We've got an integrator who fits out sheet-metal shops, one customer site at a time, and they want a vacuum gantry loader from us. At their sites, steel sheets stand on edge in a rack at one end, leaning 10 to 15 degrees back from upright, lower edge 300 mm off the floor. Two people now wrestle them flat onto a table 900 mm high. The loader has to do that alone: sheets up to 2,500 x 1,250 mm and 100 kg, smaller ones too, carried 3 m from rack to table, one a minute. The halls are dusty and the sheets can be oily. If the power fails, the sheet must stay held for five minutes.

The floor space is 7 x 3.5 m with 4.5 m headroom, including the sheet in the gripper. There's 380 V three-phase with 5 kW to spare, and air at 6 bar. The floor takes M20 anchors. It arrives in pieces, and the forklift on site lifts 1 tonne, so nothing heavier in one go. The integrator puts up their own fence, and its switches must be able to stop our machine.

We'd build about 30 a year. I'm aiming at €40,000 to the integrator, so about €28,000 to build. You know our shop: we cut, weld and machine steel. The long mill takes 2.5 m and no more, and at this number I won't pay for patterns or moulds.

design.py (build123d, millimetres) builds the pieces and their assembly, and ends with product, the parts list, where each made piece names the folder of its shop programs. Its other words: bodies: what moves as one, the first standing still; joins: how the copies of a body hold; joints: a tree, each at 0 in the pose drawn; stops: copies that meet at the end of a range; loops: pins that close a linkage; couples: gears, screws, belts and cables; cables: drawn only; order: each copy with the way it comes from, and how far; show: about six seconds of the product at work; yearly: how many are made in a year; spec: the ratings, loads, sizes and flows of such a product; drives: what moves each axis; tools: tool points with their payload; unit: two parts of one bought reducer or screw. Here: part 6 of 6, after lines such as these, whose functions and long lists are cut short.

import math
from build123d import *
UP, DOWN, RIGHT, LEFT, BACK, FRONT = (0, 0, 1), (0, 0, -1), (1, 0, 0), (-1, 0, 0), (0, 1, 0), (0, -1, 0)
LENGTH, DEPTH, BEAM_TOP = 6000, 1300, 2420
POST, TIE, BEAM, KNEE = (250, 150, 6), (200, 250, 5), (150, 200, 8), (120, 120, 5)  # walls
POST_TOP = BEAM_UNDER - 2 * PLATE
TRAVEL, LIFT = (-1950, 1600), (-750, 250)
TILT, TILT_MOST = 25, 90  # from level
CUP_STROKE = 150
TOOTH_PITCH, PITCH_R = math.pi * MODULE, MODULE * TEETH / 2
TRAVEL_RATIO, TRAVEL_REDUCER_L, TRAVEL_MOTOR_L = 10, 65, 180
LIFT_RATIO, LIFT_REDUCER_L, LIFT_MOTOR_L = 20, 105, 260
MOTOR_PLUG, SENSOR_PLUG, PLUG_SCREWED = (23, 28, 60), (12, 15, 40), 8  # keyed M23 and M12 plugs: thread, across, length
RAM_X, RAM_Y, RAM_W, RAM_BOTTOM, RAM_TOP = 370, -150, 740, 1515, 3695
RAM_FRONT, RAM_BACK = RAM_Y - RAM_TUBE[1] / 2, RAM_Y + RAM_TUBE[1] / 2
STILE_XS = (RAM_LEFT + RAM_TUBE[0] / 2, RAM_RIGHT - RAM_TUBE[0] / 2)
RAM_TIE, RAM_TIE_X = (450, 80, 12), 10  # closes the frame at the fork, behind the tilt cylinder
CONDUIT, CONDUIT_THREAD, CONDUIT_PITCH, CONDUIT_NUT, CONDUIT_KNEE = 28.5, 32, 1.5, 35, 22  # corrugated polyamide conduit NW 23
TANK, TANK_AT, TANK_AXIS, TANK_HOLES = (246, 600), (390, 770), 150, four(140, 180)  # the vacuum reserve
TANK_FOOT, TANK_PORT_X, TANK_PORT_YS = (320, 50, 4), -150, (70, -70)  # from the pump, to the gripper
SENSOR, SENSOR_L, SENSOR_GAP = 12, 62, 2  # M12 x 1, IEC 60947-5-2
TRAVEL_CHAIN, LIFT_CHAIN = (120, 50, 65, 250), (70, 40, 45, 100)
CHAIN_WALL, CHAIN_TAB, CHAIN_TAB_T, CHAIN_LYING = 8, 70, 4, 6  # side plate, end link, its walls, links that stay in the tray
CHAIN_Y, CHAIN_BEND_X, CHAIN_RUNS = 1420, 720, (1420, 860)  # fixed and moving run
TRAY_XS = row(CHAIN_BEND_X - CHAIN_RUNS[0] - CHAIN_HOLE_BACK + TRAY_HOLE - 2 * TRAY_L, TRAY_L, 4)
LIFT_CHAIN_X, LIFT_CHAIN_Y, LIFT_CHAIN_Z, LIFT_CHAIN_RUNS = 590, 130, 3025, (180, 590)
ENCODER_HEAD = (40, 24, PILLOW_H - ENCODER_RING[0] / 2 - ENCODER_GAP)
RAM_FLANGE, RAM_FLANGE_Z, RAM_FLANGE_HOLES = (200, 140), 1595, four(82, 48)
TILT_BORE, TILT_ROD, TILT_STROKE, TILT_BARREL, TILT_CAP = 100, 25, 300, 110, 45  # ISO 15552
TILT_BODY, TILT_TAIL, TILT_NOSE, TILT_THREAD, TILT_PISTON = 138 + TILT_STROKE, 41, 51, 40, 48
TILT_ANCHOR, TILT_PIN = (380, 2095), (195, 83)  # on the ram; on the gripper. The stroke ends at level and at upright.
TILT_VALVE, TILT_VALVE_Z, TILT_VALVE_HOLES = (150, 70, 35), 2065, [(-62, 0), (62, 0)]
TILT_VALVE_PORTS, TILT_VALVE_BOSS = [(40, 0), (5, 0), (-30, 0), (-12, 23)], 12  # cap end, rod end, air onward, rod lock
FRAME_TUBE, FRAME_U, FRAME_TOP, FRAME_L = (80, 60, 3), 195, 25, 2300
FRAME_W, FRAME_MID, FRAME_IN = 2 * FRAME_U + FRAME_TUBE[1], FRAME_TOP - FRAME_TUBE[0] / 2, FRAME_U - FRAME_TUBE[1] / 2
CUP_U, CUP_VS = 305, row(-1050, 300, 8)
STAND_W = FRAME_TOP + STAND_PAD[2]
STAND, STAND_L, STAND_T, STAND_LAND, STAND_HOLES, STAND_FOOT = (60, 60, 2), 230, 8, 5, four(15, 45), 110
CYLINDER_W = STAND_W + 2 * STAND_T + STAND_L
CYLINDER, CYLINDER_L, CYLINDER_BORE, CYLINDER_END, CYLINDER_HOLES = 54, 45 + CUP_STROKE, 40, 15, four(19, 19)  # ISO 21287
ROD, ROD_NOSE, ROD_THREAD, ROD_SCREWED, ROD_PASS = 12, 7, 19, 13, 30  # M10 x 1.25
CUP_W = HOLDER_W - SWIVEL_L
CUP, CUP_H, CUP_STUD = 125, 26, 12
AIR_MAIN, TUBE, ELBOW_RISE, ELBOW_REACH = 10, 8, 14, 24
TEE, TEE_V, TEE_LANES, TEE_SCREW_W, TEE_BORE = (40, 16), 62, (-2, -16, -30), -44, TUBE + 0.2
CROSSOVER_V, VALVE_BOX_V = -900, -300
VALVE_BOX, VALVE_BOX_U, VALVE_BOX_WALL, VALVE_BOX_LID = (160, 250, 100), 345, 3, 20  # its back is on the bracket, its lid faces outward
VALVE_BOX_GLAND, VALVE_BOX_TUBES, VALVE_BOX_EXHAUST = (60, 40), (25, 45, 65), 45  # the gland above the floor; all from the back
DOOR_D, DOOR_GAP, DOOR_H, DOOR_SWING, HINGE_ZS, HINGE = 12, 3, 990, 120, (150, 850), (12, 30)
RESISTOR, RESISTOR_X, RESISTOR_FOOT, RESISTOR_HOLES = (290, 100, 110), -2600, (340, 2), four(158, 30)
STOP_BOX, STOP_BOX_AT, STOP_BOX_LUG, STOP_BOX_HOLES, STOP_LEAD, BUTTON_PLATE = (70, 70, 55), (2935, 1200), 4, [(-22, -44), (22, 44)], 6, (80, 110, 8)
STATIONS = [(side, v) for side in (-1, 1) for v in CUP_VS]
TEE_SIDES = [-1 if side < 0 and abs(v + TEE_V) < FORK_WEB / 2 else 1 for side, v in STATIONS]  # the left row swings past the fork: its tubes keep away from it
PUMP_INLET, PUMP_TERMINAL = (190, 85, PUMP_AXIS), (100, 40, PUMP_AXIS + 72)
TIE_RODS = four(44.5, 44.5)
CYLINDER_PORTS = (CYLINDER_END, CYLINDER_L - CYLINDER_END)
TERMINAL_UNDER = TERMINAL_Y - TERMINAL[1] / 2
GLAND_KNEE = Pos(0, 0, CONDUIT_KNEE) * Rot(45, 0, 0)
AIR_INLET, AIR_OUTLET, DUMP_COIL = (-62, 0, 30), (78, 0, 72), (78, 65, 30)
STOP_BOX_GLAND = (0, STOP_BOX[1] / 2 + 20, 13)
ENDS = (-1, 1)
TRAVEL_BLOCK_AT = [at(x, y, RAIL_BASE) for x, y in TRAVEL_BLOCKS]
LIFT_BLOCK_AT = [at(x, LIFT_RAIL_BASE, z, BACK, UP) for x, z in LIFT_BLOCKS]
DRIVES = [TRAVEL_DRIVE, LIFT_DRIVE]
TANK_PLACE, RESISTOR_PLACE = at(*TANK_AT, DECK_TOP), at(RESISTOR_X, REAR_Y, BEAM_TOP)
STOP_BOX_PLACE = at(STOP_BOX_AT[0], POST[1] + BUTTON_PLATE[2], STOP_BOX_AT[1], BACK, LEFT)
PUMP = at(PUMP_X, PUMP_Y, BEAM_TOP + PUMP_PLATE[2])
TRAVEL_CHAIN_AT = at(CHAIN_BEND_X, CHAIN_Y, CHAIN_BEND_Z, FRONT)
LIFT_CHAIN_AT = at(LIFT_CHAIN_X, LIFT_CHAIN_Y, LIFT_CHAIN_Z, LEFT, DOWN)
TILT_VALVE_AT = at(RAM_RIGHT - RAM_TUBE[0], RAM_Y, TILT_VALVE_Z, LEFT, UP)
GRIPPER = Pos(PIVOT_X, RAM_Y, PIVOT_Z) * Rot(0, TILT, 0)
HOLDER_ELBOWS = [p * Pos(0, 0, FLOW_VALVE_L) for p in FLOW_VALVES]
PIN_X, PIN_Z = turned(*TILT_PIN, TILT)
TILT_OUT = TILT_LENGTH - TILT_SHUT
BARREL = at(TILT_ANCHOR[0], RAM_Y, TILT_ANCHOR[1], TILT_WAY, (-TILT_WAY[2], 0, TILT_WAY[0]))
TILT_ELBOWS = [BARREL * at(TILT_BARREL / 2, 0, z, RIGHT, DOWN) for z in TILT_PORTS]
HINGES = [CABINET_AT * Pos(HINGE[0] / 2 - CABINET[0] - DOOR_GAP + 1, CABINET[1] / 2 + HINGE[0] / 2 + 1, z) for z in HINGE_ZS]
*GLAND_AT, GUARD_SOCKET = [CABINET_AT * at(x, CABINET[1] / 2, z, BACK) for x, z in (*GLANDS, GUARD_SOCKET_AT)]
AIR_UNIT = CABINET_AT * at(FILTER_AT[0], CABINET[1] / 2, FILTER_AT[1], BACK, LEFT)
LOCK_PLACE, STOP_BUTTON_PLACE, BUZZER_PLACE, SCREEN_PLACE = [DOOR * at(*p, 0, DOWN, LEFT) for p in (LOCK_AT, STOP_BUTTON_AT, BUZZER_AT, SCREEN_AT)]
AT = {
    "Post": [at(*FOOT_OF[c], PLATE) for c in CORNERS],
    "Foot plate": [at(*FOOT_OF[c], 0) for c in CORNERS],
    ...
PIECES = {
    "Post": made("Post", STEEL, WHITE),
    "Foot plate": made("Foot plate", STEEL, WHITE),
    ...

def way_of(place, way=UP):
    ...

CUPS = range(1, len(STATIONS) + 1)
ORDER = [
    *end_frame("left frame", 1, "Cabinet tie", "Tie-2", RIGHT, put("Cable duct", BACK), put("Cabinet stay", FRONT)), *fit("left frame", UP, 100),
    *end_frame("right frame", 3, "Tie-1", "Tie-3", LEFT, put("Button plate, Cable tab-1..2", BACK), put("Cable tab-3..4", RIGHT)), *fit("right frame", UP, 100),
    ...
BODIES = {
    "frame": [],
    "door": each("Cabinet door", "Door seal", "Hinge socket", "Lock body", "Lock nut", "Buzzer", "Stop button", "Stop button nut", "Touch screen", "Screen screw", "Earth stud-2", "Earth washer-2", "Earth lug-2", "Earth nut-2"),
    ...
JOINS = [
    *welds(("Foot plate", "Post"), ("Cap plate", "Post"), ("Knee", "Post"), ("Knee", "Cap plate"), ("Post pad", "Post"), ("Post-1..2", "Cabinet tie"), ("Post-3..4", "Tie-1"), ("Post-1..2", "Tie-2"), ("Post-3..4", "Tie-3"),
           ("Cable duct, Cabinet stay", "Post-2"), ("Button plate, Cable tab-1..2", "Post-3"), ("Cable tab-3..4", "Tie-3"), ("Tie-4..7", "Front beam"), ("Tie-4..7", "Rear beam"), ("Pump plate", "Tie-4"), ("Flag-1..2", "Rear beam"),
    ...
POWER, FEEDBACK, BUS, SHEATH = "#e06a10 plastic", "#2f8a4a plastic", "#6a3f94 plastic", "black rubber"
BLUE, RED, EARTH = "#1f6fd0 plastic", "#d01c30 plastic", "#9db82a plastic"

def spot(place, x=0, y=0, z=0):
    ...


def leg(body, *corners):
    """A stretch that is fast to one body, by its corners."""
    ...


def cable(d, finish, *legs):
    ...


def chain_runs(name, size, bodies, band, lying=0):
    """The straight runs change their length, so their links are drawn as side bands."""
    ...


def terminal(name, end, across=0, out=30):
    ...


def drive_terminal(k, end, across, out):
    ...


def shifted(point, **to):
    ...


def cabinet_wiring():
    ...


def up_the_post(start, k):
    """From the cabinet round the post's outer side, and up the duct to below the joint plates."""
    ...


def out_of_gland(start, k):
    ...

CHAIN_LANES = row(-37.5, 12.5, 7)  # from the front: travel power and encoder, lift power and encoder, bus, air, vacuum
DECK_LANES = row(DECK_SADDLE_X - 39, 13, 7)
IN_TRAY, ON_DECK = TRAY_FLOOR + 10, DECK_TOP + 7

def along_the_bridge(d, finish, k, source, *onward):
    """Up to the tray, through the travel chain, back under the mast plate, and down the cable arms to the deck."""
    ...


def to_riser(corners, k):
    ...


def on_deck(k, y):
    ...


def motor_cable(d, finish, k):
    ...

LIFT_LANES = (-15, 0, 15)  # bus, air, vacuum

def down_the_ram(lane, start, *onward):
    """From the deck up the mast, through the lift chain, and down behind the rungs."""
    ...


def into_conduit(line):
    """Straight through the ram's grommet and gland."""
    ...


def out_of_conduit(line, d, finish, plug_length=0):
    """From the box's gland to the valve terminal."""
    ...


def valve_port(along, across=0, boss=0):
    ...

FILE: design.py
def supply_lines():
    air, pump_inlet, pump_box = spot(AIR_UNIT, *AIR_OUTLET), spot(PUMP, *PUMP_INLET), spot(PUMP, *PUMP_TERMINAL)
    on_tie, riser = BEAM_TOP + 7, TRAY_XS[0] - 48
    box_in, box_out = [spot(place, z=SENSOR_PLUG[2]) for place in AT["Sensor plug"][-2:]]
    bus_in, air_in = [spot(TILT_VALVE_AT, along, TILT_VALVE[1] / 2, out) for along, out in ((-66, 27), (-44, 12))]
    to_valve = lambda end, lane: ((LIFT_CHAIN_X + lane, RAM_BACK + 30, end.Z + 70), shifted(end, y=RAM_BACK + 30), end)
    pump_feed = out_of_gland(terminal("Pump starter", 1, -10, 55), 5)
    pump_feed[1:2] = [shifted(pump_feed[0], z=pump_feed[0].Z + 40), shifted(pump_feed[2], x=pump_feed[2].X + 70, z=pump_feed[0].Z + 40), shifted(pump_feed[2], x=pump_feed[2].X + 70)]
    pump_x, clear_y = pump_feed[-1][0], DEPTH + 75
    bus_legs = down_the_ram(LIFT_LANES[0], [box_out, shifted(box_out, x=box_out.X + 60), (box_out.X + 160, box_out.Y + 60, ON_DECK)], *to_valve(bus_in, LIFT_LANES[0]))
    feed, bus = terminal("Bus feed", 1, 0, 52), GLAND_AT[4].position
    to_tank, from_tank = [[(DECK_LANES[6], port.Y, ON_DECK), shifted(port, x=DECK_LANES[6]), port] for port in (spot(TANK_PLACE, TANK_PORT_X, y, TANK_AXIS) for y in TANK_PORT_YS)]
    vacuum_end = into_conduit("vacuum")
    vacuum_legs = down_the_ram(LIFT_LANES[2], [*from_tank[::-1], *on_deck(6, 430)], (LIFT_CHAIN_X - 10, RAM_BACK - 20, TILT_VALVE_Z + 20), shifted(vacuum_end[0], y=RAM_BACK - 25, z=vacuum_end[0].Z + 110), *vacuum_end)
    resistor_feed, resistor = out_of_gland(drive_terminal(1, 1, -34, 130), 6), spot(RESISTOR_PLACE, -RESISTOR[0] / 2, 0, RESISTOR[2] / 2)
    resistor_x = resistor_feed[-1][0]
    return [
        motor_cable(11, POWER, 0), motor_cable(7, FEEDBACK, 1), motor_cable(12, POWER, 2), motor_cable(7, FEEDBACK, 3),
        along_the_bridge(9, BUS, 4, to_riser([feed, shifted(feed, z=feed.Z + 40), (bus.X + 55, feed.Y, feed.Z + 40), shifted(bus, y=bus.Y - 70), *out_of_gland(feed, 4)[3:]], 4), [*on_deck(4, box_in.Y), box_in]),
        cable(9, BUS, leg("carriage", *bus_legs[0]), *bus_legs[1:]),
        along_the_bridge(AIR_MAIN, BLUE, 5, to_riser([air, shifted(air, y=air.Y + 50), *up_the_post(shifted(air, y=AIR_UNIT.position.Y), 8)], 5), *down_the_ram(LIFT_LANES[1], on_deck(5, 412), *to_valve(air_in, LIFT_LANES[1]))),
        along_the_bridge(12, SHEATH, 6, [pump_inlet, shifted(pump_inlet, y=pump_inlet.Y + 70), (riser, pump_inlet.Y + 300, on_tie), (riser, CHAIN_Y + CHAIN_LANES[6], on_tie)], to_tank),
        cable(12, SHEATH, leg("carriage", *vacuum_legs[0]), *vacuum_legs[1:]),
        cable(8, POWER, leg("frame", *resistor_feed, (resistor_x, clear_y, POST_TOP - 60), (resistor_x, clear_y, resistor.Z), shifted(resistor, x=resistor_x), resistor)),
        cable(8, SHEATH, leg("frame", *pump_feed, (pump_x, clear_y, POST_TOP - 60), (pump_x, clear_y, on_tie), (pump_x, pump_box.Y + 300, on_tie), shifted(pump_box, y=pump_box.Y + 90), pump_box)),
    ]


def stop_box_lead():
    """Up the duct, through the rear beam, and along the right end frame."""
    feed = out_of_gland(terminal("Safety relay", -1, 12, 76), 7)
    left, right = [place.position for place in AT["Beam gland"]]
    riser, box, outside, tie_z = feed[-1][0], spot(STOP_BOX_PLACE, *STOP_BOX_GLAND), LENGTH / 2 + 12, POST_TOP - TIE[0] / 2
    return cable(STOP_LEAD, SHEATH, leg("frame", *feed, (riser, DEPTH + 75, POST_TOP - 60), (riser, DEPTH + 75, left.Z), (riser, DEPTH + 15, left.Z), (left.X - 50, DEPTH + 15, left.Z), shifted(left, x=left.X - 50),
                                shifted(right, x=right.X + 65), shifted(right, x=right.X + 65, z=tie_z), (outside, right.Y - 200, tie_z), (outside, box.Y, tie_z), (outside, box.Y, tie_z - 150), shifted(box, z=tie_z - 150), box))


def sensor_leads():
    ports = [spot(place, z=SENSOR_PLUG[2]) for place in AT["Sensor plug"][:6]]
    tails = [spot(place, z=SENSOR_L) for place in AT["Sensor"]]
    leads = []
    for k, (tail, port) in enumerate(zip(tails[:3], ports)):
        lane, rear, high = DECK_LANES[-1] + 20 + 8 * k, tail.Y - 70 - 8 * k, port.Z + 25
        leads.append([tail, shifted(tail, z=high), (tail.X, rear, high), (lane, rear, ON_DECK), (lane, port.Y + 200, ON_DECK), (port.X, port.Y + 60, high), shifted(port, z=high), port])
    for k, (tail, port) in enumerate(zip(tails[3:], ports[3:])):
        down, high = tail.Y + 25 + 10 * k, port.Z + 25
        leads.append([tail, shifted(tail, y=down), (port.X, down, high), shifted(port, z=high), port])
    return [cable(4, SHEATH, leg("carriage", *corners)) for corners in leads]


def tilt_lines():
    cap, rod, onward, lock = [valve_port(*port, TILT_VALVE_BOSS) for port in TILT_VALVE_PORTS]
    lock_mouth = lambda out, off=0: spot(AT["Lock elbow"][0], ELBOW_REACH + out, 0, ELBOW_RISE + off)
    head, angle_in, behind = spot(AT["Encoder head"][0], ENCODER_HEAD[0] / 2, 0, -6), valve_port(62, 22), RAM_BACK + RAM_TIE[2] + 3
    mouth = lambda k, out: spot(TILT_ELBOWS[k], 30 + out, 0, 20)
    bus, air_end, bus_end = valve_port(-50, -22), into_conduit("air"), into_conduit("bus")
    reeds = [cable(3, SHEATH, leg("tilt barrel", spot(reed, 8, 0, 0), spot(reed, 24 + 6 * k, 0, 0), spot(BARREL, TIE_RODS[2][0] + 24 + 6 * k, TIE_RODS[2][1], TILT_TAIL + 20 * k)),
                   leg("ram", end + Vector(-80, 0, 0), end)) for k, (reed, end) in enumerate(zip(AT["Reed switch"], (valve_port(60, -24), valve_port(25, -24))))]
    return [
        cable(AIR_MAIN, BLUE, leg("ram", cap, cap + Vector(-60, 0, 0)), leg("tilt barrel", mouth(0, 10), mouth(0, 0))),
        cable(AIR_MAIN, RED, leg("ram", rod, rod + Vector(-130, 0, 0), rod + Vector(-160, 0, -100)), leg("tilt barrel", mouth(1, 60), mouth(1, 0))),
        cable(TUBE, BLUE, leg("ram", lock, lock + Vector(-105, 0, 0), lock + Vector(-150, 0, -130)), leg("tilt barrel", lock_mouth(130, 20), lock_mouth(25), lock_mouth(0))),
        cable(5, SHEATH, leg("ram", head, shifted(head, x=STILE_XS[0]), (STILE_XS[0], behind, RAM_BOTTOM), (STILE_XS[0], behind, RAM_FLANGE_Z), (RAM_TIE_X + RAM_TIE[0], behind, RAM_FLANGE_Z),
                             (angle_in.X - 90, behind, RAM_FLANGE_Z + 75), shifted(angle_in, x=angle_in.X - 90, y=behind), shifted(angle_in, x=angle_in.X - 90), angle_in)),
        cable(TUBE, BLUE, leg("ram", onward, shifted(onward, x=air_end[0].X), *air_end)),
        cable(6, BUS, leg("ram", bus, shifted(bus, x=bus_end[0].X), *bus_end)),
        *reeds,
    ]


# The conduit's slack for the tilt hangs toward the front
CONDUIT_LOOP = [("ram", (572, -290, 1575), (-0.4, -1, -0.2)), ("ram", (460, -720, 1480), (-0.1, -1, -0.35)),
                ("gripper", (440, -830, 1370), (-0.2, 0, -1)), ("gripper", (422, -730, 1275), (-0.1, 1, -0.1))]


def conduit():
    """Carries air, vacuum and bus from the ram to the valve box; they are drawn only up to its ends."""
    ram, box = [AT[name][0] * GLAND_KNEE for name in ("Ram gland", "Box gland")]
    marks = [("ram", spot(ram, z=CONDUIT_NUT), way_of(ram)), *[(body, Vector(point), Vector(way).normalized()) for body, point, way in CONDUIT_LOOP], ("gripper", spot(box, z=CONDUIT_NUT), way_of(box, DOWN))]
    return cable(CONDUIT, SHEATH, lambda _: marks)


def gripper_tubes():
    """A trunk is cut at each tee, but drawn through."""
    face, colours = FRAME_W / 2 + TEE[1], (RED, BLUE, SHEATH)
    on = lambda *corners: leg("gripper", *[spot(GRIPPER, *c) for c in corners])
    tubes = []
    for k, (finish, w) in enumerate(zip(colours, TEE_LANES)):
        feed, out, over = VALVE_BOX_U + VALVE_BOX_TUBES[k], face + 34 + 10 * k, FRAME_TOP + 45 + 10 * k
        tubes += [cable(TUBE, finish, on((feed, VALVE_BOX_V, STAND_W + STAND_T + VALVE_BOX[1] / 2 + TERMINAL_UNDER), (feed, VALVE_BOX_V, w), (face, VALVE_BOX_V, w))),
                  cable(TUBE, finish, on(*[(u, CROSSOVER_V, h) for u, h in ((face, w), (out, w), (out, over), (-out, over), (-out, w), (-face, w))])),
                  *[cable(TUBE, finish, on(*[(side * (face - TEE[1] / 2), v + TEE_V, w) for v in (CUP_VS[0], CUP_VS[-1])])) for side in ENDS]]
    port_u, (low, high) = CUP_U - CYLINDER / 2 - ELBOW_RISE, [CYLINDER_W + z for z in CYLINDER_PORTS]
    for k, ((side, v), tee) in enumerate(zip(STATIONS, TEE_SIDES)):
        branch = lambda *corners: on(*[(side * u, v + tee * along, w) for u, along, w in corners])
        mouth = lambda out: spot(HOLDER_ELBOWS[k], ELBOW_REACH + out, 0, ELBOW_RISE)
        tubes += [cable(TUBE, RED, branch((port_u, ELBOW_REACH, low), (port_u, TEE_V, low), (FRAME_U - 15, TEE_V, low - 80), (FRAME_U - 15, TEE_V, 120), (face + 34, TEE_V, 50), (face + 34, TEE_V, TEE_LANES[0]), (face, TEE_V, TEE_LANES[0]))),
                  cable(TUBE, BLUE, branch((port_u, 0, high - ELBOW_REACH), (port_u, 0, low + 70), (port_u + 12, TEE_V + 14, low), (FRAME_U, TEE_V + 14, low - 100), (FRAME_U, TEE_V + 14, 130), (face + 46, TEE_V, 60), (face + 46, TEE_V, TEE_LANES[1]), (face, TEE_V, TEE_LANES[1]))),
                  cable(TUBE, SHEATH, branch((face, TEE_V, TEE_LANES[2]), (face + 25, TEE_V, TEE_LANES[2]), (CUP_U, TEE_V + 22, TEE_LANES[2])), leg(f"cup {k + 1}", mouth(5), mouth(0)))]
    return tubes


# Supply rails
#   380 V three-phase, 16 A: plug, lead 5 x 2.5 mm2, isolator, breaker C16. Behind the breaker hang the contactor with the line filter and both servo drives, the pump starter (1.1 A),
#     and the control breaker C2 with the power supply. The lead's earth goes to the terminal strip, and from there to panel, door, end frame and each motor's cable.
#     The mains lead lies in one piece from plug to isolator, and its earth core is drawn beside it
#   24 V, 10 A, from the power supply: PLC 0.6 A, screen 0.4 A, safety relay and coils 0.7 A, two brakes 1.6 A, sensors and valves 1.2 A, fan and buzzer 0.3 A.
#     The violet cable starts at the bus feed, with the PLC's bus, 24 V for sensors from the power supply, and 24 V for the valves' coils from a contact of the safety relay.
#   Air, 6 bar, from the air unit's dump valve, 10 mm tube: tilt valve, then valve terminal.
# Drivers and inputs
#   Travel motor, 11 A peak: servo drive 1, orange 4 x 1.5 + 2 x 1 mm2. Lift motor, 18 A peak: servo drive 2, orange 4 x 2.5 + 2 x 1 mm2.
#     In each the pair feeds the brake from the drive's brake output; the encoders by the green cables. Lowering gives 320 W on average: braking resistor, from servo drive 2, orange 5 x 1.5 mm2.
#   Vacuum pump: pump starter, black 4 x 1 mm2, switched by the PLC. Cabinet fan: a PLC output, blue pair. Buzzer, for low vacuum and for mains failure: a PLC output, black pair.
#   Six proximity switches: sensor box. Tilt encoder and two reed switches: tilt valve. Vacuum and end-of-stroke switches: valve terminal. These three hang on the violet cable.
#   Tilt cylinder: the tilt valve runs it to the encoder's angle, then lets the rod lock shut. Cup cylinders: the terminal's 5/3 valve; blue pushes out, red draws in. Cups: its vacuum valve, black.
#   Stop button, stop box, and the guard socket for the fence's switches or light curtain: two channels each to the safety relay (stop category 1, IEC 60204-1).
#     At once it tells the PLC, has both drives ramp down, and drops the dump valve and the valves' coils, so that the rod lock shuts; 0.3 s later it drops torque, brakes and contactor.
#     If the mains fail, both brakes and the rod lock shut by their springs. The vacuum stays on.
CABLES = [*cabinet_wiring(), *supply_lines(), stop_box_lead(), *sensor_leads(), *tilt_lines(), conduit(),
          out_of_conduit("vacuum", 12, SHEATH), out_of_conduit("air", TUBE, BLUE), out_of_conduit("bus", 6, BUS, SENSOR_PLUG[2]), *gripper_tubes(),
          *chain_runs("Travel chain", TRAVEL_CHAIN, ("frame", "carriage"), 16, CHAIN_LYING), *chain_runs("Lift chain", LIFT_CHAIN, ("carriage", "ram"), 12)]


def joint(name, kind, on, moves, place, axis=None, **more):
    return {"name": name, "type": kind, "on": on, "moves": moves, "at": [round(v, 3) for v in place.position], "axis": axis or way_of(place), **more}


JOINTS = [
    joint("travel", "slide", "frame", "carriage", TRAVEL_BLOCK_AT[0], RIGHT, range=TRAVEL),
    joint("lift", "slide", "carriage", "ram", LIFT_BLOCK_AT[0], UP, range=LIFT),
    joint("tilt", "hinge", "ram", "gripper", GRIPPER, BACK, range=[-TILT, TILT_MOST - TILT]),
    *[joint(f"cup {k}", "slide", "gripper", f"cup {k}", AT["Linear bush"][k - 1], range=[0, CUP_STROKE]) for k in CUPS],
    *[joint(f"{axis} {part}", "hinge", "carriage", f"{axis} {part}", place) for axis, place in zip(("travel", "lift"), DRIVES) for part in ("pinion", "rotor")],
    joint("tilt barrel", "hinge", "ram", "tilt barrel", BARREL, BACK, range=[-5, 5]),
    joint("tilt rod", "slide", "tilt barrel", "tilt rod", AT["Tilt rod"][0], range=[-TILT_OUT, TILT_STROKE - TILT_OUT]),
    joint("travel chain", "slide", "frame", "travel chain", TRAVEL_CHAIN_AT, RIGHT, range=[end / 2 for end in TRAVEL], lifts_off=True),
    joint("lift chain", "slide", "carriage", "lift chain", LIFT_CHAIN_AT, UP, range=[end / 2 for end in LIFT]),
    joint("lock", "hinge", "door", "lock", LOCK_PLACE, range=[0, 90], holds_by=["Lock plug-1", "Lock body-1"]),
    joint("door", "hinge", "frame", "door", HINGES[0], DOWN, range=[0, DOOR_SWING], after={"lock": 90}, holds_by=["Lock cam-1", "Cabinet shell-1"]),
]

AIR = 0.6  # N/mm2
TILT_LEVER = math.hypot(*TILT_PIN) * math.cos(math.radians(TILT_MOST / 2)) / 1000  # m, at its shortest
TILT_TORQUE = round(AIR * math.pi / 4 * (TILT_BORE ** 2 - TILT_ROD ** 2) * TILT_LEVER, -1)
CUP_FORCE = round(AIR * math.pi / 4 * (CYLINDER_BORE ** 2 - ROD ** 2), -1)  # drawing in; going out, all sixteen press 1.4 kN on the stack, which the travel drive holds within its rating


def servo(axis, torque, ratio, efficiency, overload):
    """The drive limits the overload to what the reducer bears."""
    force = round(torque * ratio * efficiency / (PITCH_R / 1000), -1)
    return {"joint": axis.lower(), "by": [f"{axis} motor-1", f"{axis} rotor-1"], "rated": force, "peak": overload * force, "speed": round(3000 / 60 / ratio * 2 * math.pi * PITCH_R), "brake": True}


def cups(stroke):
    return {f"cup {k}": stroke for k in CUPS}


product = {
    "name": "Four-post vacuum gantry loader",
    "yearly": 30,
    "pieces": PIECES,
    "bodies": BODIES,
    "joins": JOINS,
    "joints": JOINTS,
    "stops": [{"joint": "travel", "at": TRAVEL[0], "between": ["Travel mast-1", "Travel buffer-2"]}, {"joint": "travel", "at": TRAVEL[1], "between": ["Rib-2", "Travel buffer-1"]},
              *[{"joint": "lift", "at": end, "between": [copy, "Stop block-1"]} for copy, end in zip(("Lift buffer-1", "Top buffer-1"), LIFT)],
              *[{"joint": f"cup {k}", "at": end, "between": [f"Cup rod-{k}", f"Cup cylinder-{k}"]} for k in CUPS for end in (0, CUP_STROKE)],
              {"joint": "door", "at": DOOR_SWING, "between": ["Hinge socket-1", "Hinge pin-1"]}],
    "loops": [{"between": ["tilt rod", "gripper"], "at": [PIN_X, RAM_Y, PIN_Z], "axis": BACK}],
    "couples": [{"follows": "travel pinion", "drive": "travel", "ratio": -math.degrees(1 / PITCH_R), "between": ["Pinion-1", "Travel rack-1"]},
                {"follows": "lift pinion", "drive": "lift", "ratio": math.degrees(1 / PITCH_R), "between": ["Pinion-2", "Lift rack-1"]},
                *[{"follows": f"{axis.lower()} rotor", "drive": f"{axis.lower()} pinion", "ratio": ratio, "between": [f"{axis} reducer input-1", f"{axis} reducer output-1"], "unit": True}
                  for axis, ratio in (("Travel", TRAVEL_RATIO), ("Lift", LIFT_RATIO))],
                *[{"follows": f"{axis} chain", "drive": axis, "ratio": 0.5, "cable": True} for axis in ("travel", "lift")]],  # pulled by its own links
    "drives": [servo("Travel", 4.8, TRAVEL_RATIO, 0.95, 2.5), servo("Lift", 9.8, LIFT_RATIO, 0.92, 2),
               {"joint": "tilt", "by": ["Tilt barrel-1", "Tilt rod-1"], "rated": TILT_TORQUE, "peak": TILT_TORQUE, "speed": 30},
               *[{"joint": f"cup {k}", "by": [f"Cup cylinder-{k}", f"Cup rod-{k}"], "rated": CUP_FORCE, "peak": CUP_FORCE, "speed": 150} for k in CUPS]],  # one valve works all sixteen
    "tools": [{"on": "Pivot shaft-1", "at": list((GRIPPER * Pos(0, 0, CUP_W - CUP_H)).position), "payload_kg": 100}],
    "cables": CABLES,
    "order": ORDER,
    "show": [{"move": {"travel": 1100, "lift": -300, "tilt": 50, **cups(CUP_STROKE)}, "seconds": 1.7},  # to the leaning stack
             {"move": cups(0), "seconds": 1},  # cups onto the sheet
             {"move": {"lift": 0, **cups(CUP_STROKE)}, "seconds": 1},  # peel it off
             {"move": {"travel": -1100, "tilt": -TILT}, "seconds": 2.5},  # carry it, and turn it flat
             {"move": {"lift": -550, **cups(0)}, "seconds": 1.2},  # lay it down
             {"move": {"travel": 0, "lift": 0, "tilt": 0}, "seconds": 1.2}],
    "spec": {"grams": 2000000,
             "volts": 380, "watts": 5000,
             "flows": [{"of": "air", "bar": 0.8, "in": list(spot(AT["Cup"][0], z=-12)), "out": list(spot(HOLDER_ELBOWS[0], ELBOW_REACH - 4, 0, ELBOW_RISE)), "bore": 4}]},  # a vacuum of 0.8 bar, alike in each cup
}
